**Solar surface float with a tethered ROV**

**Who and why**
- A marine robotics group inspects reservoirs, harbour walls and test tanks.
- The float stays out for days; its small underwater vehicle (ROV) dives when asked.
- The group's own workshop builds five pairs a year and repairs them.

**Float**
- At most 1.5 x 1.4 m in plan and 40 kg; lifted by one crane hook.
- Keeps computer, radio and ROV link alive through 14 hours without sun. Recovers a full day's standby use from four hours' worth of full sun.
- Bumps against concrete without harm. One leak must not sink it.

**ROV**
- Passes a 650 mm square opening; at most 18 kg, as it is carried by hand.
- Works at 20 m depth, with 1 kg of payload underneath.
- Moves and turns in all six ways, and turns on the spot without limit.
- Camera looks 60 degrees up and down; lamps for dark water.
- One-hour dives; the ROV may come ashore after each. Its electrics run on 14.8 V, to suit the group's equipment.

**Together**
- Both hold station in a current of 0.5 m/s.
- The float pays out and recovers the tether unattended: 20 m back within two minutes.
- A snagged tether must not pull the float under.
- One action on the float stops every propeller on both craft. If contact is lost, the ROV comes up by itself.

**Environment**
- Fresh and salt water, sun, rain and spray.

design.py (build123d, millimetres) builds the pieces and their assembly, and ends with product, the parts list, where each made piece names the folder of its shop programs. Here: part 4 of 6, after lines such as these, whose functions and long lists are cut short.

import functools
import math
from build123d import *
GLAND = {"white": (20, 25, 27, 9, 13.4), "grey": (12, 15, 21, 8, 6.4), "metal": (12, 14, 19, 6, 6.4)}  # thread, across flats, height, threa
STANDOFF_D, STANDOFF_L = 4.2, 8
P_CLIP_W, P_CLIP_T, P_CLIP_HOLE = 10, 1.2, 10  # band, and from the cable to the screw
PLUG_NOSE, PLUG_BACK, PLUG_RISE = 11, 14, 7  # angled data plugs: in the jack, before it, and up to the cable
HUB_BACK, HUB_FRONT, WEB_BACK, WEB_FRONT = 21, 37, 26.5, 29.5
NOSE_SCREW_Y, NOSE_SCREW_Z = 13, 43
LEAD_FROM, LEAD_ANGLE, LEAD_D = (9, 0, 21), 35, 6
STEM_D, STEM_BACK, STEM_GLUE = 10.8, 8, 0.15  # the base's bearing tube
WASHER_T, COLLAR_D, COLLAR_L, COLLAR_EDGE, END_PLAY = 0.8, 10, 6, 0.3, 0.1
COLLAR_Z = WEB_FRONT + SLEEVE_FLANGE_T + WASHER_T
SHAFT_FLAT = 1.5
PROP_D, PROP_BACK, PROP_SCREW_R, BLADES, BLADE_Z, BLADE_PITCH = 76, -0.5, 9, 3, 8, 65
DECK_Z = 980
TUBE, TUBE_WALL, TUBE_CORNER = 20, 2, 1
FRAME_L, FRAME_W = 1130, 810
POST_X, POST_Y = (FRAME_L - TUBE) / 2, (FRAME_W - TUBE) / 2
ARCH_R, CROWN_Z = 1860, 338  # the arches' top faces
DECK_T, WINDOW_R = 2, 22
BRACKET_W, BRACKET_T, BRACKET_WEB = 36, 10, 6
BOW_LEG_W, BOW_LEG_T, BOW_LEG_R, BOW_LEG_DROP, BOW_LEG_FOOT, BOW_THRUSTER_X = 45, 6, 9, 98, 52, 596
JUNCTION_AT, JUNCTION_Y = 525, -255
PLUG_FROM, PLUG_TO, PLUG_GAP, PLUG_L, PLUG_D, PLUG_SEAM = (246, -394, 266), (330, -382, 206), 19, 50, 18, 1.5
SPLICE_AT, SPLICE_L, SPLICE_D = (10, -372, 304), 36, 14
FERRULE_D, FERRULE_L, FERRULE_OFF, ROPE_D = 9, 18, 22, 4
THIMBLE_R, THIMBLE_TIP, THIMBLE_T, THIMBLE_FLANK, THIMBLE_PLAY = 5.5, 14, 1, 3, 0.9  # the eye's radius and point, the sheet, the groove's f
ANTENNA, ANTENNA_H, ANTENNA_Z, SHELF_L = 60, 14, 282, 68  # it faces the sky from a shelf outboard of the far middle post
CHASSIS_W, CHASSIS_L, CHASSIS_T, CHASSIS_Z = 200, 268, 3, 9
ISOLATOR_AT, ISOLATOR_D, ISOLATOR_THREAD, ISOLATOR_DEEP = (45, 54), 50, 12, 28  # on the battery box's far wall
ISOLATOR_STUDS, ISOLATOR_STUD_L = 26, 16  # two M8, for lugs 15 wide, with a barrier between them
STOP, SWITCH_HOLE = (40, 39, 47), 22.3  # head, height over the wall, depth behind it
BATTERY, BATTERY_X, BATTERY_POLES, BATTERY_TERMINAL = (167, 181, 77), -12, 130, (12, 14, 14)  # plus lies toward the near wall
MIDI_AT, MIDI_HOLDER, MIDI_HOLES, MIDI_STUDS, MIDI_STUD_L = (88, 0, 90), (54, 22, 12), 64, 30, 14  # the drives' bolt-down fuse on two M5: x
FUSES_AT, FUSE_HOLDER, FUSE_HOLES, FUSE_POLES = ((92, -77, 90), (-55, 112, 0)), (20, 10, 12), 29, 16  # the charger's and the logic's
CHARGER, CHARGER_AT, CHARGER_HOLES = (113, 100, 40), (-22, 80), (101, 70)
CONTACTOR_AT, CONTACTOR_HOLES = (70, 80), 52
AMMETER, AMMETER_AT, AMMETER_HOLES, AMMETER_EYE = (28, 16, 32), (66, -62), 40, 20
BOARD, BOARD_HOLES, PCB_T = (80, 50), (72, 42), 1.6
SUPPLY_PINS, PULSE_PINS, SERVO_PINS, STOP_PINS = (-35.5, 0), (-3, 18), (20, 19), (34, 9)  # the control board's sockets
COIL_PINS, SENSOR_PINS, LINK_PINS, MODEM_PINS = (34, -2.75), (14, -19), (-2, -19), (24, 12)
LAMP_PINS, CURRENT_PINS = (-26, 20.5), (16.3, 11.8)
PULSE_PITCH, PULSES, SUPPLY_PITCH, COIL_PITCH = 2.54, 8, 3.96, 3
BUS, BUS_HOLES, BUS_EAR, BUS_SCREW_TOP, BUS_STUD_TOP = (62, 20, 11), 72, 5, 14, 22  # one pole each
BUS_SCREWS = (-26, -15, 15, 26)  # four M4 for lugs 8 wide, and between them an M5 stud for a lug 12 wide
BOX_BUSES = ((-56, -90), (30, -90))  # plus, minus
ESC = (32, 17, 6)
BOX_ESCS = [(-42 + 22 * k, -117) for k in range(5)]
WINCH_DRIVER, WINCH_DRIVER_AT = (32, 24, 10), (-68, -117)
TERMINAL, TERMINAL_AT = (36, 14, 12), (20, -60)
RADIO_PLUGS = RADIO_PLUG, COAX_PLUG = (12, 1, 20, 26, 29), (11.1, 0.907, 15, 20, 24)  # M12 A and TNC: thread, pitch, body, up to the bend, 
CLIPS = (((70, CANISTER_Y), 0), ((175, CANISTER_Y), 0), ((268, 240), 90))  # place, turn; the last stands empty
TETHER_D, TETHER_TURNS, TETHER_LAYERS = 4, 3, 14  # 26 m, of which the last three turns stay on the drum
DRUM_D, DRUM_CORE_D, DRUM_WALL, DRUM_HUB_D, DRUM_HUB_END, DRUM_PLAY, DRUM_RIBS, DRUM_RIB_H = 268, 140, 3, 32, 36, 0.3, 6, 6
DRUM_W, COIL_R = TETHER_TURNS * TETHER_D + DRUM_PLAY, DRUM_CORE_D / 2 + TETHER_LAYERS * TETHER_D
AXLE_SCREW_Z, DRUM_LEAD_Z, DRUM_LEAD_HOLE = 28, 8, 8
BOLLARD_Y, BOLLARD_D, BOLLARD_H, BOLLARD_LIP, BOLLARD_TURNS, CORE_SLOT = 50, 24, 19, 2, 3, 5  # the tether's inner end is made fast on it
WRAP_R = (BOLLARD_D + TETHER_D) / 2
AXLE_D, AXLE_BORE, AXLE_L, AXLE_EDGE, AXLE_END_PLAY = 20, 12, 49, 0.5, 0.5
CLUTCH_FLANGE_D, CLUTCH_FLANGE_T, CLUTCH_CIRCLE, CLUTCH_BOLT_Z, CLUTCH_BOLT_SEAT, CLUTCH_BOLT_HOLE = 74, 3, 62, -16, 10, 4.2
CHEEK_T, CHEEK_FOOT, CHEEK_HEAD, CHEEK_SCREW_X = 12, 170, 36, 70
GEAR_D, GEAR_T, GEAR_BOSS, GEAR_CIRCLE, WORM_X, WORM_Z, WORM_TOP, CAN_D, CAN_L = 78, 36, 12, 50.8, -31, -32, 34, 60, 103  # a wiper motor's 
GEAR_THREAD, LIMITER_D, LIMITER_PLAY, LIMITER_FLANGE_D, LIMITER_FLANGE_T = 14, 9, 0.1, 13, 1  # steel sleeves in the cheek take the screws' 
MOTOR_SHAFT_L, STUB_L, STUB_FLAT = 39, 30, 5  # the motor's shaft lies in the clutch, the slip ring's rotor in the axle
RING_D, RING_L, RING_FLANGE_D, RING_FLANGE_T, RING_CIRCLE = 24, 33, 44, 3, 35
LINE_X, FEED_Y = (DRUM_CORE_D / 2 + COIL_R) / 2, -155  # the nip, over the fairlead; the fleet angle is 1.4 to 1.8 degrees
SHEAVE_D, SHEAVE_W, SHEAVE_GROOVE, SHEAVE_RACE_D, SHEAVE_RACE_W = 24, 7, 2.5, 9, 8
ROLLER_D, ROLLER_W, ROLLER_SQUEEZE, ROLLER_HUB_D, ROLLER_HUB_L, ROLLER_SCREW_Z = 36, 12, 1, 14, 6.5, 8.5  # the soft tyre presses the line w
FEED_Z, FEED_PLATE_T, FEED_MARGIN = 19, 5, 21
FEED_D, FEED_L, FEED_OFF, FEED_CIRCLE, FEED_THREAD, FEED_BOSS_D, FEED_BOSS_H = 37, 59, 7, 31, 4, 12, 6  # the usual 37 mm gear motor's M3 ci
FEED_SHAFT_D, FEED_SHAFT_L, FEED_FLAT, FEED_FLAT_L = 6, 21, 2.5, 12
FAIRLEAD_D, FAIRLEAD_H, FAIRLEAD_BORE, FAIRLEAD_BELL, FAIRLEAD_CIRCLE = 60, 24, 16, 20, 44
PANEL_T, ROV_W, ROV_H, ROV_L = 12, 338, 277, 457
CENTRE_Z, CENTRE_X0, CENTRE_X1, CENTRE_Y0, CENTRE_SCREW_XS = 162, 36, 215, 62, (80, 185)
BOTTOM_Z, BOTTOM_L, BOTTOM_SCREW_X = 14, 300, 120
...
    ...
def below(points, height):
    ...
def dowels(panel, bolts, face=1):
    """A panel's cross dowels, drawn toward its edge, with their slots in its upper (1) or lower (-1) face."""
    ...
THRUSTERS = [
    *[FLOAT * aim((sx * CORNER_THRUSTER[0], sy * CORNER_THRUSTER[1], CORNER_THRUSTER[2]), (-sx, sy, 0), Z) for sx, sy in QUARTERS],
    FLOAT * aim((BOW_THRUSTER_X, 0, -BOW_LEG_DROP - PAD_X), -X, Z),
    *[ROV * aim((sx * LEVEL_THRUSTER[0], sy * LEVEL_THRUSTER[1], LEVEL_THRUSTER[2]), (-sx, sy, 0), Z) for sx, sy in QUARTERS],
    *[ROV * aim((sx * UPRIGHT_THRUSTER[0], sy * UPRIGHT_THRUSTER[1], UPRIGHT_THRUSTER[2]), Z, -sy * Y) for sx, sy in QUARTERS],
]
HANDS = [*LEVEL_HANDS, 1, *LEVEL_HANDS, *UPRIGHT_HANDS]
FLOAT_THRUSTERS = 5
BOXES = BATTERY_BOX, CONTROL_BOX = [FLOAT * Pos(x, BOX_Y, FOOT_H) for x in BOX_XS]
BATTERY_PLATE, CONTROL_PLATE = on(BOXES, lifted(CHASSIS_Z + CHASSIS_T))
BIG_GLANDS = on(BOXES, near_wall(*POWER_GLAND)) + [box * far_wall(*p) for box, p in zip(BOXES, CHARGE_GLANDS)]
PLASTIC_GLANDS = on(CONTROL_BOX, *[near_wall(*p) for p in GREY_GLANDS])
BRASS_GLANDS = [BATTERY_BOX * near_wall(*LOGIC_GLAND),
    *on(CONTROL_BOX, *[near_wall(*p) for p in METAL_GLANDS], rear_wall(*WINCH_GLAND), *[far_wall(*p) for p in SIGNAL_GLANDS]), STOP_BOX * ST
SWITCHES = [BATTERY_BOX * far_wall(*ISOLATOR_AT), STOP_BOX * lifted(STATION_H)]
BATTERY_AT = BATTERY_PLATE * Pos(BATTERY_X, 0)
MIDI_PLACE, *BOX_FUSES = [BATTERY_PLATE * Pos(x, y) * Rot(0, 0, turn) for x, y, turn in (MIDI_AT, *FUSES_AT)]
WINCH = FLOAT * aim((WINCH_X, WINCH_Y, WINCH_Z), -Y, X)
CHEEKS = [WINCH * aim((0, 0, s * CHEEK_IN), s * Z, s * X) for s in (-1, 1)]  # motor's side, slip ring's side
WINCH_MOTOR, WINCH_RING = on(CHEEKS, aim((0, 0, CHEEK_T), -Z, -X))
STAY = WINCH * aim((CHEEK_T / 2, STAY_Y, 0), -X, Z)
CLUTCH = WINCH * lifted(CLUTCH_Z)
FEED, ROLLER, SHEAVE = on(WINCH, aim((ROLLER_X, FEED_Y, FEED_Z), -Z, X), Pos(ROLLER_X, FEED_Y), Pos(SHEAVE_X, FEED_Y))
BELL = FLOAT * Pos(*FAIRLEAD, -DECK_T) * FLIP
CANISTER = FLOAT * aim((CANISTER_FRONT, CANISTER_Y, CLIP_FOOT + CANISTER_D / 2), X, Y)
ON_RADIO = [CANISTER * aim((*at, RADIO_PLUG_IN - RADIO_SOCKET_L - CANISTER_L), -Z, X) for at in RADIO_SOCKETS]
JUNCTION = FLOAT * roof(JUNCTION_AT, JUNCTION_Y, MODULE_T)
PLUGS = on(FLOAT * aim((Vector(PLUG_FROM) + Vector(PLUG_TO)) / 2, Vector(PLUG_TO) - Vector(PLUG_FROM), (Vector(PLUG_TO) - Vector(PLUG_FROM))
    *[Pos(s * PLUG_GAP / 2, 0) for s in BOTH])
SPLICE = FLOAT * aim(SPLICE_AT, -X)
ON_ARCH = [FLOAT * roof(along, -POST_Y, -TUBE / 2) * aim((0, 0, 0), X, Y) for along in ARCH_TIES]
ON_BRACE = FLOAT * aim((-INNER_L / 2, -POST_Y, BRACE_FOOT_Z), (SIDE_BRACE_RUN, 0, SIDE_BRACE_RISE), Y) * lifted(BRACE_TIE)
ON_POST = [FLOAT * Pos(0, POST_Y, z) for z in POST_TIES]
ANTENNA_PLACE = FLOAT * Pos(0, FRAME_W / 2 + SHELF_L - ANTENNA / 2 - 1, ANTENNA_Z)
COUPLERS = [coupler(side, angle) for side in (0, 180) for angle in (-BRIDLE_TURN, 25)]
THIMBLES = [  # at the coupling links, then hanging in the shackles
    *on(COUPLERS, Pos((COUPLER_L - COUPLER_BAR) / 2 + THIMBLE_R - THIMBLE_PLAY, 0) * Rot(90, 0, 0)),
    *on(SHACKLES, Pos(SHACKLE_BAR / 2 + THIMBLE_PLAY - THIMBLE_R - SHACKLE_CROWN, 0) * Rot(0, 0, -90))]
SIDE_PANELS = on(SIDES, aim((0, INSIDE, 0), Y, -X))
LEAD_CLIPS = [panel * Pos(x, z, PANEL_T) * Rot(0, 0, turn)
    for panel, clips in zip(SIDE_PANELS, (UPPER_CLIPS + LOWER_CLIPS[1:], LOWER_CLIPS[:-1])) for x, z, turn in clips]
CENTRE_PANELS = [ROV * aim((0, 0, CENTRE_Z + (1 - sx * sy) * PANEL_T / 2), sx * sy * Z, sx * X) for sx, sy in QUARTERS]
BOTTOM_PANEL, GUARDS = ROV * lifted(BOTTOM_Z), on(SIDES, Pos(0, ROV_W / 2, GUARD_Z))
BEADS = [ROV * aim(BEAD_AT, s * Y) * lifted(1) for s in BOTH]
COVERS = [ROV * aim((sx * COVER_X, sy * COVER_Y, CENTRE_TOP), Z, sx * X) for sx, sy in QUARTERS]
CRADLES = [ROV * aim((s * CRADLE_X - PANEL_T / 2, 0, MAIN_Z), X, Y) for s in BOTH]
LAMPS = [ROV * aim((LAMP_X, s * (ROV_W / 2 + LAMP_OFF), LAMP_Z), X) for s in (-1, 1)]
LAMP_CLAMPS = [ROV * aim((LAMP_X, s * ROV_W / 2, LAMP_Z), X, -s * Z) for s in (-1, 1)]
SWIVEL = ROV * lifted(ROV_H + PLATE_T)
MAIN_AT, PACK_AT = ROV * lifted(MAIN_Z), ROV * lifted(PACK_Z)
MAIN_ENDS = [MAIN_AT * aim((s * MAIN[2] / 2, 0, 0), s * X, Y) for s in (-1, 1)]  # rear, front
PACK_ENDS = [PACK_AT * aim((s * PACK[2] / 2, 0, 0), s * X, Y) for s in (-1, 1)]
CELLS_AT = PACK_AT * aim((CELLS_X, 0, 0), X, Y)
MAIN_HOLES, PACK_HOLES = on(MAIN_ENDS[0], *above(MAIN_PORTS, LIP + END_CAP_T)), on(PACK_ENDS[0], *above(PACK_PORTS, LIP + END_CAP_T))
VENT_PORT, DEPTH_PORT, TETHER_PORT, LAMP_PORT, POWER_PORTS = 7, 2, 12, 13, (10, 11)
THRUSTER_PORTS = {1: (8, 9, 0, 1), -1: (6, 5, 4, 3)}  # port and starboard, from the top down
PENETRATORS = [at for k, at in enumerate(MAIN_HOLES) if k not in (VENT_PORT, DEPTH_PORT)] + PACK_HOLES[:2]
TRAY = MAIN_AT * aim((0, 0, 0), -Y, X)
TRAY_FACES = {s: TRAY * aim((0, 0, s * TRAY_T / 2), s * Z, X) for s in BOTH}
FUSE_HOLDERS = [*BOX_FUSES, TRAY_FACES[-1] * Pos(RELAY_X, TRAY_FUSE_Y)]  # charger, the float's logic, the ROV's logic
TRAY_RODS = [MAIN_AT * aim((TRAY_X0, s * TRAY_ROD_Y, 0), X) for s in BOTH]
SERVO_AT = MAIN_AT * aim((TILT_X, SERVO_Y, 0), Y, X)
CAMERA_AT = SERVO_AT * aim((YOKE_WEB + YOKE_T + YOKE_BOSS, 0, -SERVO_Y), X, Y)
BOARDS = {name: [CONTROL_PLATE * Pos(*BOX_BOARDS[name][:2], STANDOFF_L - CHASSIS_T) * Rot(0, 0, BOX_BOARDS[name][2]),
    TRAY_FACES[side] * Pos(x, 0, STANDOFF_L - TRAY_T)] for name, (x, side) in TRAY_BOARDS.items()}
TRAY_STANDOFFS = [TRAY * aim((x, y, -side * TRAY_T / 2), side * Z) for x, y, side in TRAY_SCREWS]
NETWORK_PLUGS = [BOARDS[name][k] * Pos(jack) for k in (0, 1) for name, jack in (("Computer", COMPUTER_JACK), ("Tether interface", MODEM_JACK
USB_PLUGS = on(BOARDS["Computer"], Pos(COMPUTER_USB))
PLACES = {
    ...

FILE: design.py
    "Standoff": on(CONTROL_PLATE, *above(BOX_STANDOFFS, -CHASSIS_T)) + TRAY_STANDOFFS,
    "Standoff screw": on(CONTROL_PLATE, *above(BOX_STANDOFFS, STANDOFF_L - CHASSIS_T + PCB_T)),
    "Solar charger": [CONTROL_PLATE * Pos(*CHARGER_AT)],
    "Contactor": [CONTROL_PLATE * Pos(*CONTACTOR_AT)],
    "Current sensor": [CONTROL_PLATE * Pos(*AMMETER_AT)],
    "Winch driver": [CONTROL_PLATE * Pos(*WINCH_DRIVER_AT) * Rot(0, 0, -90)],
    "Signal terminal": [CONTROL_PLATE * Pos(*TERMINAL_AT)],
    "Chassis screw": on(CONTROL_PLATE, *above(CONTROL_M4, 3)),
    "Block screw": [*on(BATTERY_PLATE, *above(FUSE_SCREWS, BUS_EAR)), *on(CONTROL_PLATE, *above(CONTROL_M3, BUS_EAR)),
        *on(TRAY, *below(TRAY_M3, -TRAY_T / 2 - BUS_EAR))],
    "Pipe clip": [FLOAT * Pos(*at) * Rot(0, 0, turn) for at, turn in CLIPS],
    "Clip screw": on(FLOAT, *below(CLIP_SCREWS, -DECK_T)),
    "Radio canister": [CANISTER],
    "Radio locking ring": [CANISTER * lifted(-3)],
    "Radio plug": ON_RADIO[:1],
    "Coax plug": ON_RADIO[1:],
    "Canister stop": [FLOAT * Pos(*BUFFER_AT)],
    # winch
    "Fairlead": [BELL],
    "Fairlead screw": on(FLOAT, *above(FAIRLEAD_SCREWS, 0)),
    "Winch cheek": CHEEKS,
    "Winch stay": [STAY],
    "Stay screw": on(CHEEKS, *above(STAY_HOLES, CHEEK_T)),
    "Winch screw": on(FLOAT, *below(WINCH_FEET, -DECK_T)),
    "Axle bush": [CHEEKS[1] * FLIP],
    "Winch axle": [WINCH],
    "Winch drum": [WINCH],
    "Tether coil": [WINCH],
    "Lead grommet": [WINCH * aim((0, AXLE_BORE / 2, DRUM_LEAD_Z), Y, X)],
    "Slip clutch hub": [CLUTCH],
    "Slip clutch flange": [CLUTCH],
    "Clutch screw": on(CLUTCH, *below(CLUTCH_HOLES, -CLUTCH_FLANGE_T)),
    "Clutch bolt": [CLUTCH * aim((CLUTCH_BOLT_SEAT, 0, CLUTCH_BOLT_Z), X)],
    "Clutch nut": [CLUTCH * aim((-CLUTCH_BOLT_SEAT, 0, CLUTCH_BOLT_Z), -X)],
    "Winch motor": [WINCH_MOTOR],
    "Winch motor shaft": [WINCH_MOTOR],
    "Compression limiter": on(WINCH_MOTOR, *above(GEAR_HOLES, CHEEK_T)),
    "Winch motor screw": on(WINCH_MOTOR, *above(GEAR_HOLES, CHEEK_T + LIMITER_FLANGE_T)),
    "Winch ring case": [WINCH_RING],
    "Winch ring rotor": [WINCH_RING],
    "Winch ring screw": on(WINCH_RING, *below(RING_HOLES, -RING_FLANGE_T)),
    "Axle set screw": [WINCH * aim((STUB_FLAT + 12, 0, AXLE_SCREW_Z), X)],
    "Drum guard": [WINCH],
    "Drum guard screw": on(STAY, *above(HOOP_HOLES, CHEEK_T)),
    "Feed motor": [FEED],
    "Feed motor shaft": [FEED],
    "Feed motor screw": on(FEED, *above(FEED_HOLES, FEED_PLATE_T)),
    "Feed roller": [ROLLER],
    "Roller screw": [ROLLER * aim((FEED_FLAT + 4, 0, ROLLER_SCREW_Z), X)],
    "Sheave": [SHEAVE],
    "Sheave race": [SHEAVE],
    "Sheave bolt": [SHEAVE * lifted(-SHEAVE_RACE_W / 2) * FLIP],
    "Sheave nut": [SHEAVE * lifted(FEED_Z)],
    # in both craft, the float's first
    **BOARDS,
    "Network plug": NETWORK_PLUGS,
    "USB plug": USB_PLUGS,
    "Cross dowel": [*dowels(STAY, STAY_BOLTS), *[at for cheek in CHEEKS for at in dowels(cheek, CHEEK_BOLTS)], *dowels(BOTTOM_PANEL, BOTTOM_BOLTS, -1),
        *[at for panel, (sx, sy) in zip(CENTRE_PANELS, QUARTERS) for at in dowels(panel, CENTRE_BOLTS, -sx * sy)],
        *[at for panels, bolts in ((GUARDS, GUARD_BOLTS), (SIDE_PANELS, SIDE_BOLTS)) for panel in panels for at in dowels(panel, bolts)]],
    "Clinch nut": [*on(BATTERY_PLATE, *below(STRAP_SCREWS, -CHASSIS_T)), *on(CONTROL_PLATE, *below(CONTROL_M4, -CHASSIS_T)),
        *on(SWIVEL, *below(SWIVEL_HOLES, -PLATE_T))],
    "Bus bar": [*on(CONTROL_PLATE, *above(BOX_BUSES, 0)), *on(list(TRAY_FACES.values()), Pos(TRAY_BUS_X, 0) * Rot(0, 0, 90))],
    "Speed controller": [*[CONTROL_PLATE * Pos(*at) * Rot(0, 0, -90) for at in BOX_ESCS],
        *[TRAY_FACES[s] * Pos(TRAY_ESC_X, s * z) * Rot(0, 0, 180) for s in BOTH for z in TRAY_ESC_ZS]],
    # thrusters
    "Duct": THRUSTERS,
    "Pad insert": on(THRUSTERS, *ON_PAD),
    "Motor base": THRUSTERS,
    "Arm screw": on(THRUSTERS, *ON_ARMS),
    "Sleeve bearing": on(THRUSTERS, lifted(WEB_FRONT), lifted(STEM_BACK) * FLIP),
    "Stator": THRUSTERS,
    "Rotor": THRUSTERS,
    "Thrust washer": on(THRUSTERS, lifted(COLLAR_Z - WASHER_T)),
    "Shaft collar": on(THRUSTERS, lifted(COLLAR_Z)),
    "Collar screw": on(THRUSTERS, aim((-SHAFT_FLAT - 4, 0, SET_SCREW_Z), -X)),
    "Right propeller": [at for at, hand in zip(THRUSTERS, HANDS) if hand > 0],
    "Left propeller": [at for at, hand in zip(THRUSTERS, HANDS) if hand < 0],
    "Propeller screw": on(THRUSTERS, *below([(s * PROP_SCREW_R, 0) for s in BOTH], PROP_BACK)),
    "Nose cone": THRUSTERS,
    "Nose screw": on(THRUSTERS, *above([(0, s * NOSE_SCREW_Y) for s in BOTH], NOSE_SCREW_Z - 0.01)),
    "Short pad screw": [*on(on(THRUSTERS[:4], *ON_PAD), lifted(BRACKET_WEB)), *on(on(THRUSTERS[4], *ON_PAD), lifted(BOW_LEG_T))],
    "Long pad screw": on(on(THRUSTERS[FLOAT_THRUSTERS:], *ON_PAD), lifted(PANEL_T)),
    # ROV frame
    "Side panel": SIDE_PANELS,
    "Centre panel": CENTRE_PANELS,
    "Bottom panel": [BOTTOM_PANEL],
    "Panel screw": on(SIDE_PANELS, *above(SIDE_SCREWS, PANEL_T)),
    "Thruster guard": GUARDS,
    "Guard screw": on(SIDE_PANELS, *below(GUARD_SCREWS, 0)),
    "Cradle": CRADLES,
    "Cradle screw": on(ROV, *below(corners(2 * CRADLE_X, 2 * CRADLE_SCREW_Y), CENTRE_Z)),
    "Tube band": CRADLES,
    "Tube liner": CRADLES,
    "Band screw": on(ROV, *above(corners(2 * CRADLE_X, 2 * BAND_SCREW_Y), MAIN_Z + BAND_EAR_T)),
    "Battery saddle": [PACK_AT],
    "Saddle screw": on(ROV, *below([(0, s * SADDLE_FOOT_Y) for s in BOTH], BOTTOM_Z)),
    "Battery band": [PACK_AT],
    "Battery band screw": on(PACK_AT, *above(corners(*[2 * v for v in SADDLE_SCREW]), BAND_EAR_T - 0.01)),
    "Ballast weight": on(ROV, *above(BALLASTS, BOTTOM_TOP)),
    "Ballast screw": on(ROV, *above(BALLASTS, BOTTOM_TOP + BALLAST[2])),
    "Foam block": on(COVERS, aim((0, FOAM_W / 2, 0), -Y, X)),
    "Blue cover": COVERS,
    "Cover screw": on(COVERS, *below([(COVER_SCREW, 0), (COVER_L - COVER_SCREW, 0)], -PANEL_T)),
    "Lamp": LAMPS,
    "Lamp glass": LAMPS,
    "Lamp clamp": LAMP_CLAMPS,
    "Lamp screw": on(LAMP_CLAMPS, *[aim((s * LAMP_SCREW, LAMP_FOOT, 0), Y) for s in BOTH]),
    "Lamp bolt": on(LAMP_CLAMPS, aim((LAMP_EARS / 2, LAMP_BOLT, 0), X)),
    "Lamp nut": on(LAMP_CLAMPS, aim((-LAMP_EARS / 2, LAMP_BOLT, 0), -X)),
    "Lead clip": LEAD_CLIPS,
    "Lead clip screw": on(LEAD_CLIPS, Pos(P_CLIP_HOLE, 0, 2 * P_CLIP_T)),
    "Top plate": [ROV * lifted(ROV_H)],
    "Plate screw": on(SWIVEL, *above(PLATE_SCREWS, 0)),
    "Swivel housing": [SWIVEL],
    "Swivel screw": on(SWIVEL, *above(SWIVEL_HOLES, SWIVEL_FLANGE_T)),
    "Slip ring case": [SWIVEL],
    "Slip ring stem": [SWIVEL],
    "Slip ring screw": [SWIVEL * aim((-SLIP_RING_D / 2 - SLIP_SCREW_L, 0, z), -X) for z in SLIP_SCREW_ZS],
    "Tether plug": [SWIVEL * lifted(SLIP_STEM_TOP - TETHER_PLUG_THREAD)],
    "Strop bead": BEADS,
    # pressure tubes
    "Electronics tube": [MAIN_AT * aim((0, 0, 0), X)],
    "Large flange": MAIN_ENDS,
    "Large radial seal": on(MAIN_ENDS, *map(lifted, SEAL_ZS)),
    "Large face seal": on(MAIN_ENDS, lifted(LIP - FACE_DEPTH / 2)),
    "Penetrator cap": [MAIN_ENDS[0] * lifted(LIP)],
    "Dome": [MAIN_ENDS[1] * lifted(LIP)],
    "Dome ring": [MAIN_ENDS[1] * lifted(LIP)],

    "Dome screw": on(MAIN_ENDS[1], *above(bolt_circle(MAIN), LIP + DOME_RING_T)),
    "Battery tube": [PACK_AT * aim((0, 0, 0), X)],
    "Small flange": PACK_ENDS,
    "Small radial seal": on(PACK_ENDS, *map(lifted, SEAL_ZS)),
    "Small face seal": on(PACK_ENDS, lifted(LIP - FACE_DEPTH / 2)),
    "Battery cap": [PACK_ENDS[0] * lifted(LIP)],
    "Blank cap": [PACK_ENDS[1] * lifted(LIP)],
    "Cap screw": [*on(MAIN_ENDS[0], *above(bolt_circle(MAIN), LIP + END_CAP_T)), *on(PACK_ENDS, *above(bolt_circle(PACK), LIP + END_CAP_T))],
    "Penetrator": PENETRATORS,
    "Vent plug": [MAIN_HOLES[VENT_PORT], PACK_HOLES[2]],
    "Depth sensor": [MAIN_HOLES[DEPTH_PORT]],
    "Power switch": PACK_HOLES[3:],
    "Penetrator nut": on(MAIN_HOLES + PACK_HOLES, lifted(-END_CAP_T) * FLIP),
    "Battery pack": [CELLS_AT],
    "Battery plug": [CELLS_AT],
    "Battery pad": [CELLS_AT * lifted(s * (CELLS_L / 2 + n * PAD_ROOM) - PAD_T / 2) for s, n in ((-1, 0.5), (1, 0.5), (-1, 1.5))],
    # tray and camera
    "Tray stud": on(TRAY_RODS, lifted(7)),
    "Tray spacer": on(TRAY_RODS, lifted(-BULKHEAD_T - SPACER_L)),
    "Bulkhead": [MAIN_AT * aim((x, 0, 0), X, Y) for x in (TRAY_X0 - BULKHEAD_T, TRAY_X1)],
    "Tray rod": TRAY_RODS,
    "Rod screw": on(TRAY_RODS, lifted(TRAY_L + BULKHEAD_T)),
    "Tray": [TRAY * lifted(-TRAY_T / 2)],
    "Drive relay": [TRAY_FACES[-1] * Pos(RELAY_X, 0)],
    "Board screw": on(TRAY_STANDOFFS, lifted(STANDOFF_L + PCB_T)),
    "Bus bolt": on(TRAY_FACES[1], *above([(TRAY_BUS_X, s * BUS_HOLES / 2) for s in BOTH], BUS_EAR)),
    "Bus nut": on(TRAY_FACES[-1], *above([(TRAY_BUS_X, s * BUS_HOLES / 2) for s in BOTH], BUS_EAR)),
    "Camera mount": [SERVO_AT],
    "Mount screw": [MAIN_AT * aim((TRAY_X1, 0, s * MOUNT_SCREW_Z), -X) for s in BOTH],
    "Servo case": [SERVO_AT],
    "Servo output": [SERVO_AT],
    "Servo screw": on(SERVO_AT, *above(SERVO_SCREWS, SERVO_EAR_T)),
    "Camera yoke": [SERVO_AT],
    "Yoke screw": [SERVO_AT * lifted(SPLINE_TOP + 2)],
    "Camera": [CAMERA_AT],
    "Camera screw": on(CAMERA_AT, *above(corners(CAMERA_HOLES, CAMERA_HOLES), PCB_T)),
}


# ---------------------------------------------------------------- cables


def heading(place, way=Z):
    """A direction of that place, in the product's frame."""
    return [round(v, 4) + 0.0 for v in (place * Pos(Vector(way).normalized())).position - place.position]


def body_at(place):
    return "rov" if place.position.Z < DECK_Z / 2 else "float"


def via(place, *points):
    """Points of a cable in that frame; a pair is a point and a direction."""
    return [[body_at(place), [round(v, 2) for v in (place * Pos(*(p[0] if len(p) == 2 else p))).position], *([heading(place, p[1])] if len(p) == 2 else [])]
        for p in points]


def carried(body, points):
    return [[body, *point[1:]] for point in points]


def cable(d, colour, *legs):
    return {"d": d, "finish": colour, "through": [point for leg in legs for point in leg]}


def spots(place, *points):
    return [(place * Pos(*point)).position for point in points]


def bent(d, *corners):
    """A cable's points: straight from corner to corner, and round each of them on a radius of four diameters."""
    ways = [(b - a).normalized() for a, b in zip(corners, corners[1:])]
    points = [(corners[0], ways[0])]
    for corner, before, after in zip(corners[1:], ways, ways[1:]):
        half = math.radians(before.get_angle(after)) / 2
        back, inward = 4 * d * math.tan(half), 4 * d * (1 / math.cos(half) - 1)
        points += [(corner - before * back, before), (corner + (after - before).normalized() * inward, before + after), (corner + after * back, after)]
    return [point for at, way in [*points, (corners[-1], ways[-1])] for point in via(Pos(at), ((0, 0, 0), way))]


def core(d, colour, *legs):
    """A single wire through these corners."""
    return cable(d, colour, bent(d, *[corner for leg in legs for corner in leg]))


def out_of(gland, inside=16, outside=24):
    return via(gland, ((0, 0, -inside), Z), ((0, 0, outside), Z))


def into(gland, inside=16, outside=24):
    return via(gland, ((0, 0, outside), -Z), ((0, 0, -inside), -Z))


def leaves(place, *point):
    return via(place, (point, Z))


def lands(place, *point):
    return via(place, (point, -Z))


def jumper(d, colour, start, end, rise):
    """A lead that arches from one terminal to another; each is a place and a point on it."""
    (a, p), (b, q) = start, end
    top = ((a * Pos(p[0], p[1], p[2] + rise)).position + (b * Pos(q[0], q[1], q[2] + rise)).position) / 2
    return cable(d, colour, leaves(a, *p), via(Pos(top), (0, 0, 0)), lands(b, *q))


def twin(d, start, end, rise):
    """A red and a black lead side by side; each end is a place, the point between its poles, and how far these lie apart along y."""
    return [jumper(d, colour, *[(place, (x, y + s * apart / 2, z)) for place, (x, y, z), apart in (start, end)], rise) for colour, s in POLES]


def patch_lead(first, second, rise):
    return jumper(4, "blue plastic", (first, PLUG_TOP), (second, PLUG_TOP), rise)


def pulse_pin(k):
    return PULSE_PINS[0] + PULSE_PITCH * (k - (PULSES - 1) / 2), PULSE_PINS[1], SOCKET_TOP


def bus_screw(way):
    return BUS_SCREWS[way], 0, BUS_SCREW_TOP


def clipped(*clips):
    return [point for clip in clips for point in via(clip, *[((0, s * P_CLIP_W / 2, TETHER_D / 2 + P_CLIP_T), Y) for s in (-1, 1)])]


def along_lead(thruster, *lengths):
    return spots(thruster, *[Vector(LEAD_FROM) + Vector(LEAD_WAY) * length for length in lengths])


def to_motor(thruster):
    return via(thruster, (44, 0, 62), *[(tuple(Vector(LEAD_FROM) + Vector(LEAD_WAY) * length), -Vector(LEAD_WAY)) for length in (26, 0.5)])


BLACK, RED, YELLOW, WHITE = "black rubber", "red plastic", "#d8dc3c plastic", "white plastic"
POLES = ((RED, 1), (BLACK, -1))
UNDER_RAIL = -TUBE - LEAD_D / 2 - 0.5
ESCS = PLACES["Speed controller"]
BOX_PLUS, BOX_MINUS, TRAY_MINUS, TRAY_PLUS = PLACES["Bus bar"]
BUS_STUD, POWER_LEAD_D, MAIN_CORE, SHEATH_IN = (0, 0, BUS[2] + 4), 13, 5.5, 12  # 10 mm2; the sheaths are stripped just inside their glands
SOCKET_TOP, PLUG_TOP = PCB_T + 9, (PLUG_BACK / 2, 0, PLUG_RISE)
TETHER_WAY = ((50, 46, -78), (160, 4, -130), (292, -15, -180), (369, 2, -215), (422, 17, -255), (454, 77, -280), (508, 246, -320), (550, 290, -340), (659, 537, -400),
    (774, 633, -460), (826, 733, -490), (920, 798, -550))


def corner_lead(k, gland, lane, drop_x):
    """From a speed controller through its gland, over the side rail and along under the frame to thruster k."""
    sx, sy = QUARTERS[k]
    y, x, edge = -POST_Y + lane, sx * (POST_X - lane), -FRAME_W / 2
    way = [((drop_x + gland.position.X) / 2, edge - 12, 52), ((drop_x, edge - 5, -4), -Z), (drop_x + sx * 22, edge - 2, UNDER_RAIL - 5),
        ((drop_x + sx * 70, y, UNDER_RAIL), sx * X)]
    if sy < 0:
        way += [((sx * 440, y, UNDER_RAIL), sx * X), (sx * 495, edge - 10, -38), (sx * 545, edge - 20, -60)]
    else:
        round_rib = [((x, -36, UNDER_RAIL), Y), ((x - 10, 4, UNDER_RAIL), Y), ((x, 50, UNDER_RAIL), Y)] if sx > 0 else []
        way += [((sx * 520, y, UNDER_RAIL), sx * X), ((x, edge + 45, UNDER_RAIL), Y), *round_rib, ((x, 325, UNDER_RAIL), Y), (sx * 530, 378, -32),
            (sx * 502, 402, -44), (sx * 540, 424, -60)]
    return cable(LEAD_D, BLACK, leaves(ESCS[(4, 3, 0, 1)[k]], 2, 0, ESC[2]), out_of(gland), via(FLOAT, *way), to_motor(THRUSTERS[k]))


def bow_lead():
    """Under the boxes, over the deck and down through its near window to the bow thruster."""
    way = ((-192, -418, 56), (-184, -386, 14), (-180, -320, 8), (-110, -180, 8), (-8, -100, 8), (20, -44, 16), (150, -26, 44), (265, -28, 50), (360, -38, 40),
        (400, -38, -4), (406, -36, -56), (444, -30, -86), (496, -12, -88))
    return cable(LEAD_D, BLACK, leaves(ESCS[2], 2, 0, ESC[2]), out_of(PLASTIC_GLANDS[3]), via(FLOAT, *way), to_motor(THRUSTERS[4]))


def power_lead():
    """The twin lead from box to box: out of each gland it turns on three diameters, and it lies under the boxes."""
    r = 3 * POWER_LEAD_D

    def turn(gland, s):
        return via(gland * Rot(0, 0, -15), *[((0, y - r, GLAND["white"][2] + z), (0, -s * z, s * y)) for a in range(20, 181, 20)[::s] for y, z in [polar(r, a)]])

    return cable(POWER_LEAD_D, BLACK, out_of(BIG_GLANDS[0], SHEATH_IN, GLAND["white"][2]), turn(BIG_GLANDS[0], 1),
        via(FLOAT, (132, -316, 10), (54, -282, 10), (-40, -282, 10), (-96, -316, 10)), turn(BIG_GLANDS[1], -1), into(BIG_GLANDS[1], SHEATH_IN, GLAND["white"][2]))


def rov_lead(k):
    """From a speed controller through its penetrator and forward between the tubes to thruster k."""
    upright, (sx, sy) = (k - FLOAT_THRUSTERS) // 4, QUARTERS[(k - FLOAT_THRUSTERS) % 4]
    row = 2 * (1 - upright) + (sx < 0)
    port, esc = MAIN_HOLES[THRUSTER_PORTS[sy][row]], ESCS[FLOAT_THRUSTERS + 4 * (sy > 0) + row]
    y, z = sy * (40 - 7 * row), 139 - 1.5 * row
    way = [(-236 + 6 * row, sy * (34 - 4 * row), 184 - 8 * row), ((-180, y, z), X)]
    if upright:
        way += [((sx * 14 - 45, y, z), X), (sx * 14, sy * 84, 165), (sx * 16, sy * 116, 226)]
        end = bent(LEAD_D, *spots(ROV, (sx * 24, sy * 156, 245), (sx * 24, sy * 184, 245)), *along_lead(THRUSTERS[k], 48, 0.5))
    else:
        way += [((sx * 20 - 45 - 30 * (sx < 0), y, z), X), (sx * 26, sy * 78, 142), (sx * 56, sy * 134, 148)]
        end = to_motor(THRUSTERS[k])
    return cable(LEAD_D, BLACK, via(esc, ((4, 0, ESC[2]), (1, 0, 1)), (28, 0, 18)), out_of(port, 18, 22), via(ROV, *way), end)


def controller_leads(k):
    """Plus, minus and pulse lead of speed controller k."""
    esc, afloat = ESCS[k], k < FLOAT_THRUSTERS
    row = k if afloat else (k - FLOAT_THRUSTERS) % 4
    side = 1 if k < FLOAT_THRUSTERS + 4 else -1
    board, pin = BOARDS["Control board"][not afloat], pulse_pin(k if afloat else k - FLOAT_THRUSTERS)
    if afloat:
        power = [jumper(2.5, colour, (esc, (-12, -s * 4, ESC[2])), (bus, bus_screw(min(k, 3))), 18) for (colour, s), bus in zip(POLES, (BOX_PLUS, BOX_MINUS))]
    else:  # one pole lies on its own face of the tray; the other's lead goes round through the bulkhead
        power, height = [], BUS_SCREWS[3 - row]
        for (colour, s), bus in zip(POLES, (TRAY_PLUS, TRAY_MINUS)):
            start, screw = (12, s * 4, ESC[2]), bus_screw(3 - row if s < 0 else row)
            round_end = via(TRAY, (-80, height + 4, side * 23), (-104, height, side * 20), ((-118, height, 0), -side * Z), (-104, height, -side * 18))
            power += [jumper(2.5, colour, (esc, start), (bus, screw), 15) if s != side
                else cable(2.5, colour, leaves(esc, *start), round_end, via(bus, (screw, -Y)))]
    if afloat or side < 0:
        return [*power, jumper(1.5, WHITE, (esc, (-12, 0, ESC[2])), (board, pin), 24 if afloat else 12)]
    crossing = via(TRAY, (-22, 0.6 * TRAY_ESC_ZS[row] + 8, 24), (4, 30, 25), ((18 + 3 * row, 40, 0), -Z), (24 + 3 * row, 28, -26))
    return [*power, cable(1.5, WHITE, leaves(esc, -12, 0, ESC[2]), crossing, lands(board, *pin))]


def solar_lead(k):
    """From the junction box through its connector and both ties to the splice, from which the first goes on with two cores."""
    s = BOTH[k]
    way = [*via(JUNCTION, ((42, s * PLUG_GAP / 2, 8), X)),
        *via(FLOAT, (598, JUNCTION_Y - 6 + 10 * s, 232), (590, JUNCTION_Y - 45 + 8 * s, 168 - 4 * s), (520, -345, 140 - 4 * s), (420, -368, 158 - 8 * s)),
           *via(PLUGS[k], *[((0, 0, n * PLUG_L / 2), -Z) for n in (2, 1, -1, -2)]),
           *[point for tie in ON_ARCH[::-1] for point in via(tie, ((-5 * s, -TUBE / 2 - 3.5, 0), -Z))]]
    if k:
        return cable(5, "dark grey rubber", way, via(SPLICE, ((0, 0, -SPLICE_L / 2 - 6), Z), ((0, 0, 0), Z)))
    return cable(5, "dark grey rubber", way, via(SPLICE, *[((0, 0, z), Z) for z in (-SPLICE_L / 2 - 6, 0, SPLICE_L / 2)]), via(FLOAT, (-36, -376, 280)),
        via(ON_BRACE, ((0, -TUBE / 2 - 3.5, 0), -Z)),
                 via(FLOAT, (-128, -406, 214), (-158, -420, 160)), into(BRASS_GLANDS[1], 16, 30), via(CONTROL_BOX, (-24, -60, 84)),
                 lands(PLACES["Solar charger"][0], -18, -44, CHARGER[2] - 18))


def rope_eye(thimble):
    """In through the ferrule, round the thimble and out again."""
    r, side = THIMBLE_R + THIMBLE_T + ROPE_D / 2, ROPE_D / 2
    angles = [THIMBLE_ANGLE + k * (180 - THIMBLE_ANGLE) / 2 for k in range(5)]
    return via(thimble, *[((x, side, 0), -X) for x in (FERRULE_OFF + FERRULE_L, FERRULE_OFF)], *[((*polar(r, a), 0), (*polar(1, a + 90), 0)) for a in angles],
        *[((x, -side, 0), X) for x in (FERRULE_OFF, FERRULE_OFF + FERRULE_L)])


def sling(k, lug, *way):
    """A wire rope of the lifting bridle, from its eye on a coupling link round the roof's edge to its eye in a lug's shackle."""
    return cable(ROPE_D, "#d8d8d8 plastic", rope_eye(THIMBLES[k]), via(FLOAT, *way), rope_eye(THIMBLES[len(COUPLERS) + lug]))


def coil(turns):
    """The ROV's own lead from slip ring to hull; what is over hangs in loops at the stern, lashed to the strop."""
    return [(-243 - 2 * k - 12 * math.cos(math.radians(a)), -104 - (62 + 4 * k) * math.sin(math.radians(a)),
        124 - 6 * k + (54 + 6 * k) * math.cos(math.radians(a))) for k in range(turns) for a in range(60, 361, 60)]


def battery_lead(s):
    """From the plug to a penetrator, with one loop: the flange comes 100 mm away before the plug is pulled."""
    back = CELLS_X + PACK_PLUG_IN - PACK_PLUG[2] - CELLS_L / 2
    loop = [((LOOP_X - x, s * (PACK_POLES / 2 + LOOP_PITCH * max(a, 0) / 360), LOOP_Z - z), (-z, 0, x)) for a in range(-36, 361, 36) for z, x in [polar(LOOP_R, a)]]
    return via(PACK_AT, ((back, s * PACK_POLES / 2, PACK_PLUG_Z), -X), *loop) + out_of(PACK_HOLES[s < 0], 15, 22)


def bollard_turns():
    """The tether's inner end, from the core's slot round the bollard: these turns take the pull once the drum is bare."""
    foot, slot_y = (TETHER_D - DRUM_W) / 2, BOLLARD_Y + WRAP_R
    mouth = math.sqrt((DRUM_CORE_D / 2) ** 2 - slot_y**2), slot_y, foot
    return via(WINCH, (mouth, -X), *[((x, BOLLARD_Y + y, foot + TETHER_D * a / 360), (-y, x, TETHER_D / math.tau))
        for a in range(0, 360 * BOLLARD_TURNS + 180, 45) for x, y in [polar(WRAP_R, 90 + a)]])


def winch_cables():
    """The tether from drum to ROV, and the leads of slip ring, both motors and encoder."""
    driver, terminal, control = PLACES["Winch driver"][0], PLACES["Signal terminal"][0], BOARDS["Control board"][0]
    top, plug, r = WINCH_DRIVER[2], PLACES["Tether plug"][0], COIL_R + TETHER_D / 2
    off = math.degrees(math.atan2(FEED_Y, LINE_X) + math.acos(r / math.hypot(LINE_X, FEED_Y)))  # where the line leaves the coil for the nip
    return [
        cable(TETHER_D, YELLOW, via(WINCH, ((*polar(r, off), 0), (*polar(1, off - 90), 0)), ((LINE_X, FEED_Y, 0), -Y)), via(BELL, ((FAIRLEAD_BORE / 2 - 3, 0, 0), Z)),
            carried("swivel", via(FLOAT, *TETHER_WAY) + via(plug, ((0, 0, TETHER_PLUG_L + 14), -Z), ((0, 0, TETHER_PLUG_L), -Z)))),
        cable(TETHER_D, YELLOW, carried("drum", bollard_turns()
            + via(WINCH, ((0, DRUM_HUB_D / 2 + 4, DRUM_LEAD_Z), -Y), ((0, AXLE_BORE / 2 + 2, DRUM_LEAD_Z), -Y)) + lands(WINCH_RING, 0, 0, STUB_L))),
        cable(5, BLACK, via(WINCH_RING, ((0, -RING_D / 2, 12 - RING_L), -Y)), into(BRASS_GLANDS[6]), via(CONTROL_BOX, (38, 60, 72), (34, -20, 66)),
            lands(terminal, 10, 4, TERMINAL[2])),
        jumper(3, YELLOW, (terminal, (12, -4, TERMINAL[2])), (BOARDS["Tether interface"][0], (-24, 5, PCB_T + 10)), 34),
        cable(6, BLACK, leaves(driver, 8, 0, top), out_of(BRASS_GLANDS[5]),
            via(FLOAT, (-335, -318, 116), (-366, -304, 165), (-346, -296, 222), (-292, -286, 240), (-246, -250, 218), (-240, -130, 196), (-250, 60, 200),
                (-210, 136, 246), (-144, 152, 281)), via(WINCH_MOTOR, ((0, GEAR_D / 2, WORM_Z), -Y))),
        cable(4, BLACK, leaves(control, *SENSOR_PINS, SOCKET_TOP), via(CONTROL_BOX, (70, 18, 68), (10, 60, 76)), out_of(BRASS_GLANDS[8]),
            via(FLOAT, (-184, 4, 128), (-244, 66, 176), (-212, 126, 226), (-166, 150, 255)), via(WINCH_MOTOR, ((WORM_X, WORM_TOP, WORM_Z), -Y))),
        cable(4, BLACK, leaves(driver, 0, 7, top), via(CONTROL_BOX, (-50, -100, 56), (10, -20, 58), (34, 40, 50), (40, 100, 44)), out_of(BRASS_GLANDS[9]),
            via(FLOAT, (-70, -8, 78), (-24, -28, 56), (6, -32, 46)), via(FEED, ((0, -FEED_OFF, -FEED_L), Z))),
        *[jumper(2.5, colour, (driver, (-12, -s * 6, top)), (bus, bus_screw(0)), 18) for (colour, s), bus in zip(POLES, (BOX_PLUS, BOX_MINUS))],
        *[jumper(1.5, WHITE, (driver, (-12, 2 * k - 1, top)), (control, pulse_pin(FLOAT_THRUSTERS + k)), 30) for k in (0, 1)],
    ]


def battery_box_cables():
    """The single cores in the battery box, from terminal to terminal or to the end of their sheath."""
    def box(*points):
        return spots(BATTERY_BOX, *points)

    def pole(s, x, y, z):
        return spots(BATTERY_AT, (BATTERY[0] / 2 + x, y - s * BATTERY_POLES / 2, BATTERY[2] / 2 + z))

    def sheath(gland, x):
        return spots(gland, (x, 0, -SHEATH_IN))

    def way(holder, s):
        return spots(holder, (s * FUSE_POLES / 2, 0, FUSE_HOLDER[2]))

    face, side, top = (size / 2 for size in BATTERY_TERMINAL)
    fuse_in, fuse_out = (spots(MIDI_PLACE, (s * MIDI_STUDS / 2, 0, MIDI_HOLDER[2] + 7)) for s in (-1, 1))
    switch_in, switch_out = (spots(SWITCHES[0], (s * ISOLATOR_STUDS / 2, 0, -ISOLATOR_DEEP - 3)) for s in BOTH)
    return [
        core(MAIN_CORE, RED, pole(1, face + 3, 0, 0), box((80, -50, 50), (88, -28, 31)), fuse_in),
        core(MAIN_CORE, RED, fuse_out, box((88, 40, 31), (100, 124, 54)), switch_in),
        core(MAIN_CORE, RED, switch_out, box((32, 124, 106), (41, -112, 106), (41, -112, 46)), sheath(BIG_GLANDS[0], -3)),
        core(MAIN_CORE, BLACK, pole(-1, face + 3, 0, 0), box((80, 40, 50), (103, -10, 70), (103, -112, 70), (47, -112, 46)), sheath(BIG_GLANDS[0], 3)),
        core(3.5, RED, pole(1, face, -4, 0), box((92, -69, 50)), way(FUSE_HOLDERS[0], 1)),
        core(3.5, RED, way(FUSE_HOLDERS[0], -1), box((92, -85, 114), (-80, 92, 114), (-80, 124, 70)), sheath(BIG_GLANDS[2], -2)),
        core(3.5, BLACK, pole(-1, face + 1, side, 0), box((78, 100, 76), (-76, 100, 76), (-76, 124, 70)), sheath(BIG_GLANDS[2], 2)),
        core(2.5, RED, switch_out, box((-47, 112, 54)), way(FUSE_HOLDERS[1], 1)),
        core(2.5, RED, way(FUSE_HOLDERS[1], -1), box((-63, 112, 100), (-85, -100, 100), (-85, -124, 70)), sheath(BRASS_GLANDS[0], -1)),
        core(2.5, BLACK, pole(-1, face - 1, 0, top), box((77, 65, 98), (-82, -100, 98), (-83, -124, 70)), sheath(BRASS_GLANDS[0], 1)),
    ]

def cables():
    charger, contactor, ammeter, signals, relay = (PLACES[name][0] for name in ("Solar charger", "Contactor", "Current sensor", "Signal terminal", "Drive relay"))
    relay_in, relay_out = ((0, s * RELAY_STUDS / 2, RELAY[2] + 3) for s in BOTH)
    control, computer, modem = (BOARDS[name] for name in ("Control board", "Computer", "Tether interface"))
    radio_plug, coax_plug = (via(at, ((arm, 0, bend), -X)) for at, (*_, bend, arm) in zip(ON_RADIO, RADIO_PLUGS))
    lamp_back, starboard = -LAMP_L / 2 - 12, len(UPPER_CLIPS) + len(LOWER_CLIPS) - 1
    on_float = [
        corner_lead(0, BRASS_GLANDS[2], -7, -128), corner_lead(1, PLASTIC_GLANDS[2], 7, -160), corner_lead(2, PLASTIC_GLANDS[0], -7, -262),
        corner_lead(3, PLASTIC_GLANDS[1], 0, -212), bow_lead(), solar_lead(0), solar_lead(1), *battery_box_cables(),
        power_lead(),
        cable(MAIN_CORE, RED, via(BIG_GLANDS[1], ((3, 0, -SHEATH_IN), -Z)), via(ammeter, *[((0, s * 12, AMMETER_EYE), Y) for s in (-1, 1)]),
            via(CONTROL_BOX, (62, -4, 64), (60, 46, 94)), lands(contactor, -10, 0, 50)),
        cable(MAIN_CORE, BLACK, via(BIG_GLANDS[1], ((-3, 0, -SHEATH_IN), -Z)), via(BOX_MINUS, (BUS_STUD, Y))),
        core(MAIN_CORE, RED, spots(contactor, (10, 0, 50)), spots(CONTROL_BOX, (80, 80, 112), (-56, -90, 112)), spots(BOX_PLUS, BUS_STUD)),
        cable(9, BLACK, bent(9, *spots(BIG_GLANDS[2], (0, 0, -SHEATH_IN), (0, 0, 66)), *spots(BIG_GLANDS[3], (0, 0, 66), (0, 0, -SHEATH_IN)))),
        *[core(3.5, colour, spots(BIG_GLANDS[3], (2 * s, 0, -SHEATH_IN), (2 * s, 0, -36)), spots(charger, (14 + 3 * s, -44, 66), (14 + 3 * s, -44, CHARGER[2] - 18)))
            for colour, s in POLES],
        cable(5, BLACK, out_of(BRASS_GLANDS[0], SHEATH_IN),
              via(FLOAT, (34, -410, 70), (26, -378, 14), (-20, -372, 8), (-96, -372, 12), (-132, -406, 54)), into(BRASS_GLANDS[4]),
              via(CONTROL_BOX, (20, -90, 62), (54, -52, 66)), lands(control[0], *SUPPLY_PINS, SOCKET_TOP)),
        # The radio's lead is threaded through its gland by its bare end, and then wired into its plug.
        cable(5, BLACK, leaves(USB_PLUGS[0], *PLUG_TOP), via(CONTROL_BOX, (-14, -64, 66)), out_of(BRASS_GLANDS[3]),
              via(FLOAT, (-146, -420, 74), (-156, -388, 16), (-160, -320, 8), (-176, -120, 6), (-198, 40, 5), (-194, 140, 5), (-130, 164, 5), (-50, 180, 12),
                  (-2, 186, 36)), radio_plug),
        cable(5, BLACK, via(ANTENNA_PLACE, ((ANTENNA / 2, 0, ANTENNA_H / 2), X)), via(FLOAT, (58, 432, 280), (60, 398, 246), (28, 378, 214)),
            *[via(tie, ((4, -TUBE / 2 - 3.5, 0), -Z)) for tie in ON_POST], via(FLOAT, (4, 352, 12), (4, 290, 8), (12, 210, 50)), coax_plug),
        cable(6, BLACK, via(SWITCHES[1], ((0, -10, 3 - STOP[2]), -Y)), out_of(BRASS_GLANDS[10], 8), via(FLOAT, (-18, 410, 134), (-20, 384, 102)),
            via(ON_POST[1], ((-4, -TUBE / 2 - 3.5, 0), -Z)),
            via(FLOAT, (-24, 366, 14), (-70, 354, 6), (-180, 344, 6), (-208, 280, 6), ((-208, 110, 6), -Y), (-204, 54, 20), (-188, 10, 62), (-140, 2, 104)), into(BRASS_GLANDS[7]),
            via(CONTROL_BOX, (20, 60, 70), (16, -20, 64)), lands(signals, -8, 4, TERMINAL[2])),
        *twin(1.5, (control[0], (*MODEM_PINS, SOCKET_TOP), 2), (modem[0], (-24, -5, PCB_T + 10), 3.5), 24),
        *twin(2, (control[0], (*COIL_PINS, SOCKET_TOP), COIL_PITCH), (contactor, (0, -14, 42), 4), 30),
        *twin(2, (control[0], (*STOP_PINS, SOCKET_TOP), 2.5), (signals, (-12, -3, TERMINAL[2]), 3), 30),
        jumper(2.5, WHITE, (ammeter, (0, 0, AMMETER[2])), (control[0], (*CURRENT_PINS, SOCKET_TOP)), 26),
        jumper(4.5, WHITE, (control[0], (*LINK_PINS, SOCKET_TOP)), (computer[0], (0, 24.5, PCB_T + 8.5)), 26),
        patch_lead(*NETWORK_PLUGS[:2], 28),
    ]
    bridle = [  # four ropes of one length; what is spare hangs under the roof
        sling(0, 0, (-120, -90, 358), (42, -232, 366), (200, -388, 346), (224, -428, 304), (212, -422, 274), (214, -340, 258), (214, -234, 238), (178, -184, 236),
            (140, -236, 262), (128, -318, 289)),
        sling(3, 2, (-326, -196, 324), (-250, -190, 333), (-170, -160, 342), (-62, -140, 351), (70, -184, 351), (135, -295, 348), (100, -405, 350),
            (10, -466, 332), (-62, -446, 306), (-78, -392, 294), (-80, -340, 291), (-106, -324, 291)),
        sling(1, 1, (-206, 82, 342), (-90, 40, 347), (34, 49, 348), (115, 132, 344), (156, 252, 341), (180, 383, 339), (188, 428, 316), (196, 412, 280),
            (204, 346, 266), (200, 282, 256), (166, 251, 260), (134, 284, 278), (127, 326, 289)),
        sling(2, 3, (-446, -10, 300), (-416, 150, 303), (-350, 340, 320), (-250, 405, 342), (-200, 430, 322), (-198, 412, 280), (-208, 340, 260),
            (-208, 244, 244), (-174, 199, 244), (-138, 250, 266), (-128, 320, 289)),
    ]
    on_rov = [
        *[rov_lead(k) for k in range(FLOAT_THRUSTERS, len(THRUSTERS))],
        cable(4, YELLOW, lands(SWIVEL, 0, 0, 0), via(ROV, (-8, -18, 270), (-50, -38, 271), (-100, -48, 272), (-165, -104, 273), (-216, -146, 250),
            (-236, -152, 196), *coil(4), (-248, -60, 200), (-236, -20, 232)),
              into(MAIN_HOLES[TETHER_PORT], 18, 22), via(TRAY, (-100, 6, 24), (-50, 0, 26)), lands(modem[1], -24, 0, PCB_T + 10)),
        cable(2.5, YELLOW, lands(MAIN_HOLES[TETHER_PORT], 0, 0, -PENETRATOR_THREAD), via(TRAY, (-104, -10, -24), (-40, -2, -32), (50, -10, -32)),
            lands(control[1], *STOP_PINS, SOCKET_TOP)),
        *[cable(6, colour, battery_lead(s), via(ROV, (-200, s * 12, 88 + 6 * s), (-226, s * 6, 150)), into(MAIN_HOLES[POWER_PORTS[s < 0]], 18, 22),
            via(TRAY, (-104, -8, -26), (-66, -8, -32)) + via(relay, (relay_in, (1, 0, -0.3))) if s > 0 else via(TRAY_MINUS, (BUS_STUD, -Y)))
            for colour, s in POLES],
        cable(2, WHITE, lands(CELLS_AT, 0, 8, -CELLS_L / 2), via(PACK_AT, (LOOP_X + 14, 0, 9), *[(LOOP_X + 6 - a / 90, *polar(9, a + 90)) for a in range(60, 961, 60)]),
            leaves(PACK_HOLES[3], 0, 0, -PENETRATOR_THREAD)),
        cable(6, RED, via(relay, (relay_out, -X)), via(TRAY_PLUS, (BUS_STUD, Y))),
        jumper(2.5, RED, (relay, relay_in), (FUSE_HOLDERS[2], (-FUSE_POLES / 2, 0, FUSE_HOLDER[2])), 13),
        jumper(2.5, RED, (FUSE_HOLDERS[2], (FUSE_POLES / 2, 0, FUSE_HOLDER[2])), (control[1], (SUPPLY_PINS[0], SUPPLY_PINS[1] + SUPPLY_PITCH / 2, SOCKET_TOP)), 14),
        cable(2.5, BLACK, via(TRAY_MINUS, (bus_screw(0), -Y)), via(TRAY, (-50, -34, 18), (-4, -36, 16), ((14, -41, 0), -Z), (14, -32, -22), (11, -14, -31)),
            lands(control[1], SUPPLY_PINS[0], SUPPLY_PINS[1] - SUPPLY_PITCH / 2, SOCKET_TOP)),
        *twin(1.5, (control[1], (*COIL_PINS, SOCKET_TOP), COIL_PITCH), (relay, (9, -3, RELAY[2]), 2.5), 18),
        jumper(2.5, WHITE, (relay, (9, 4, RELAY[2])), (control[1], (*CURRENT_PINS, SOCKET_TOP)), 16),
        # Both lamp leads are drawn taut from clip to clip, so that no bight reaches a propeller.
        cable(4, YELLOW, leaves(control[1], *LAMP_PINS, SOCKET_TOP), via(TRAY, (-6, -20, -33), (-100, 8, -26)), out_of(MAIN_HOLES[LAMP_PORT], 18, 22),
            via(ROV, (-232, -24, 214), (-242, -120, 196), (-232, -166, 206)), clipped(*LEAD_CLIPS[:len(UPPER_CLIPS)]), via(ROV, (130, -184, 90), (120, -190, 68)),
            via(LAMPS[0], ((0, 0, lamp_back), Z))),
        cable(4, YELLOW, via(LAMPS[0], ((3, 0, lamp_back), -Z)), clipped(*LEAD_CLIPS[len(UPPER_CLIPS):starboard]),
            bent(4, *spots(ROV, *[(x, s * (ROV_W / 2 + TETHER_D / 2 + P_CLIP_T), STERN_LEAD_Z) for x, s in ((-216, -1), (-242, -1), (-242, 1), (-216, 1))])),
            clipped(*LEAD_CLIPS[starboard:]), via(LAMPS[1], ((0, 0, lamp_back), Z))),
        cable(2, WHITE, via(MAIN_HOLES[DEPTH_PORT], ((0, 0, -PENETRATOR_THREAD), -Z)), via(TRAY, (-104, -24, -16), (-40, -14, -28), (30, -6, -28)),
            lands(control[1], *SENSOR_PINS, SOCKET_TOP)),
        *[cable(1.5, colour, leaves(control[1], MODEM_PINS[0], MODEM_PINS[1] + s, SOCKET_TOP),
            via(TRAY, (54 + s, -28, -24), ((30 + s, -40, 0), Z), (6, s - 25, 24)), lands(modem[1], -24, 1.75 * s - 6, PCB_T + 10)) for colour, s in POLES],
        patch_lead(*NETWORK_PLUGS[2:], 14),
        cable(4.5, WHITE, leaves(control[1], *LINK_PINS, SOCKET_TOP), via(TRAY, (36, 30, -24), ((38, 40, 0), Z), (46, 32, 22)),
            lands(computer[1], 0, 24.5, PCB_T + 8.5)),
        *[cable(1.2, colour, leaves(control[1], SERVO_PINS[0] + 2 * n, SERVO_PINS[1], SOCKET_TOP),
            via(TRAY, (100, 1.4 * n - 8, -26), (134, 1.4 * n, -22), (150, 14 + 1.4 * n, -10)), via(SERVO_AT, ((1.4 * n - 12, -SERVO[1] / 2, 4), Y)))
          for colour, n in ((WHITE, -1), (RED, 0), (BLACK, 1))],
        # The camera's lead stands in a free bow, 97 long, which bends on 13 or more through the whole tilt.
        cable(3, BLACK, leaves(USB_PLUGS[1], *PLUG_TOP), via(TRAY, (128, -15, 30), (135, -7, 36), (149, 2, 36), (164, 6, 36)),
            carried("camera", via(TRAY, (180, 4, 34), (190, 1, 27)) + via(SERVO_AT, ((YOKE_WEB + YOKE_T + YOKE_BOSS + 1, 0, -SERVO_Y - CAMERA / 2), Z)))),
        cable(STROP_D, "#1c3f7a plastic", via(ROV, ((-190, 163, 240), Y), (-226, 184, 214), (-298, 200, 160)),
            via(ROV * aim(BEAD_AT, -Y), *[((0, 0, s * (BEAD_L + 3)), Z) for s in (-1, 1)]),
            via(ROV, (-286, 30, 140), (-262, -104, 186), (-246, -146, 160), ((-202, -163, 132), -Y))),
        cable(2, BLACK, via(ROV, *[(-260 + x, -104, 182 + z) for a in range(0, 361, 45) for x, z in [polar(10, a)]])),  # the coil's lashing
    ]
    return [*on_float, *bridle, *winch_cables(), *on_rov, *[lead for k in range(len(THRUSTERS)) for lead in controller_leads(k)]]


# ---------------------------------------------------------------- joins and order of assembly


def named(piece, *numbers):
    return [f"{piece}-{n}" for n in numbers or range(1, len(PLACES[piece]) + 1)]


def span(first, last):
    return range(first, last + 1)


def share(piece, k):
    """The numbers of the copies that belong to thruster k."""
    each = len(PLACES[piece]) // len(THRUSTERS)
    return span(k * each + 1, (k + 1) * each)


def propeller(k):
    return "Right propeller" if HANDS[k] > 0 else "Left propeller", HANDS[:k + 1].count(HANDS[k])


def join(kind, first, second, *pairs):
    """Copies of two pieces by their numbers; without pairs, each with its namesake."""
    return [[f"{first}-{a}", f"{second}-{b}", kind] for a, b in pairs or [(n, n) for n in span(1, len(PLACES[first]))]]


def put(piece, numbers=None, way=Z, travel=40):
    """Steps that bring these copies in along a direction of their own."""
    steps = {}
    for n in numbers or span(1, len(PLACES[piece])):
        steps.setdefault(tuple(heading(PLACES[piece][n - 1], way)), []).append(f"{piece}-{n}")
    return [{"put": copies, "from": list(direction), "travel": travel} for direction, copies in steps.items()]


def start(piece, n=1):
    return [{"put": named(piece, n)}]


def bring(copies, place, way, travel):
    return [{"put": copies, "from": heading(place, way), "travel": travel}]


def lowered(copies, shift, rise, inboard=0):
    """Down between the roof's cross tubes, so far ahead of its place, then across and down again."""
    return [{"put": copies, "path": [[0, inboard, rise], [shift, 0, 0], [0, 0, CROWN_Z]]}]


def group(name, *steps):
    return [{"group": name, "steps": [step for some in steps for step in some]}]


def thruster_group(k):
    def fit(piece, way=Z, travel=40):
        return put(piece, share(piece, k), way, travel)

    blades, n = propeller(k)
    return group(f"thruster {k + 1}", start("Motor base", k + 1), fit("Sleeve bearing"), fit("Stator", -Z), fit("Rotor", -Z, 50), fit("Thrust washer"),
        fit("Shaft collar"), fit("Collar screw", Z, 50),
                 put(blades, [n], -Z), fit("Propeller screw"), fit("Nose cone"), fit("Nose screw"), fit("Duct", -Z, 50), fit("Arm screw"), fit("Pad insert"))


def mounted_thruster(k):
    screws, first = ("Short pad screw", 4 * k) if k < FLOAT_THRUSTERS else ("Long pad screw", 4 * (k - FLOAT_THRUSTERS))
    return [*thruster_group(k), *bring([f"@thruster {k + 1}"], THRUSTERS[k], -X, 120), *put(screws, span(first + 1, first + 4), Z, 20)]


def sealed_flange(size, n):
    """A flange with its O-rings."""
    rings = [{"put": named(f"{size} radial seal", m), "from": heading(PLACES[f"{size} flange"][n - 1], -Z), "travel": 30} for m in (2 * n - 1, 2 * n)]
    return [*start(f"{size} flange", n), *rings, *put(f"{size} face seal", [n])]


def fitted(name, place, way, travel, *steps):
    """A group that is built aside and then brought in."""
    return group(name, *steps) + bring([f"@{name}"], place, way, travel)


def frame_steps():
    return group(
        "frame", start("Side rail"), put("End rail"), put("Side rail", [2]), put("Cross tube", [1, 2], -Z), put("Deck"),
        bring(named("Corner leg"), FLOAT, -Z, 40), put("Bow leg", way=X), put("Bow rib", way=-Y), put("Corner post", way=X), put("Mid post", way=X),
        put("Side brace"), put("End brace"), put("Bumper arm", way=X), bring(named("Cross tube", 7), FLOAT, X, 40), bring(named("Cross tube", 8), FLOAT, -X, 40),
        put("Arch"), put("Cross tube", span(3, 6)), put("Arch cap"), put("Lifting lug", way=Y), put("Stop plate"),
        put("Corner shoe", way=-X - Y),
    ) + [{"put": ["@frame"]}]


def fender_steps():
    def row(n, side):
        return fitted(
            f"fender row {n}", FLOAT, side * Y, 80, start("Fender rod", n), put("Orange fender", [2 * n - 1, 2 * n], X, 500),
            bring(named("End block", 2 * n - 1), FLOAT, X, 60), bring(named("End block", 2 * n), FLOAT, -X, 60))

    def axle(n):
        """The middle hanger is pinned on the rod first, and the rest is threaded on against it from both ends."""
        halves = [bring(named(piece, m), FLOAT, side * Y, 500) for side, q in ((-1, 2 * n - 1), (1, 2 * n))
            for piece, m in (("Float bush", 2 * q - (side < 0)), ("White float", q), ("Float bush", 2 * q - (side > 0)), ("Hanger", 3 * n - (side < 0)))]
        return fitted(
            f"float axle {n}", FLOAT, -Z, 200, start("Cross rod", n), put("Hanger", [3 * n - 2], travel=500), put("Rod set screw", [n]), *halves,
            put("Hanger dowel", span(6 * n - 5, 6 * n), travel=22))

    return [
        *axle(1), *axle(2), *put("Hanger screw"), *row(1, -1), *row(2, 1),
        *put("Block bolt"), *put("Block nut"), *put("Rod plug", travel=20), *put("End fender", way=X)]
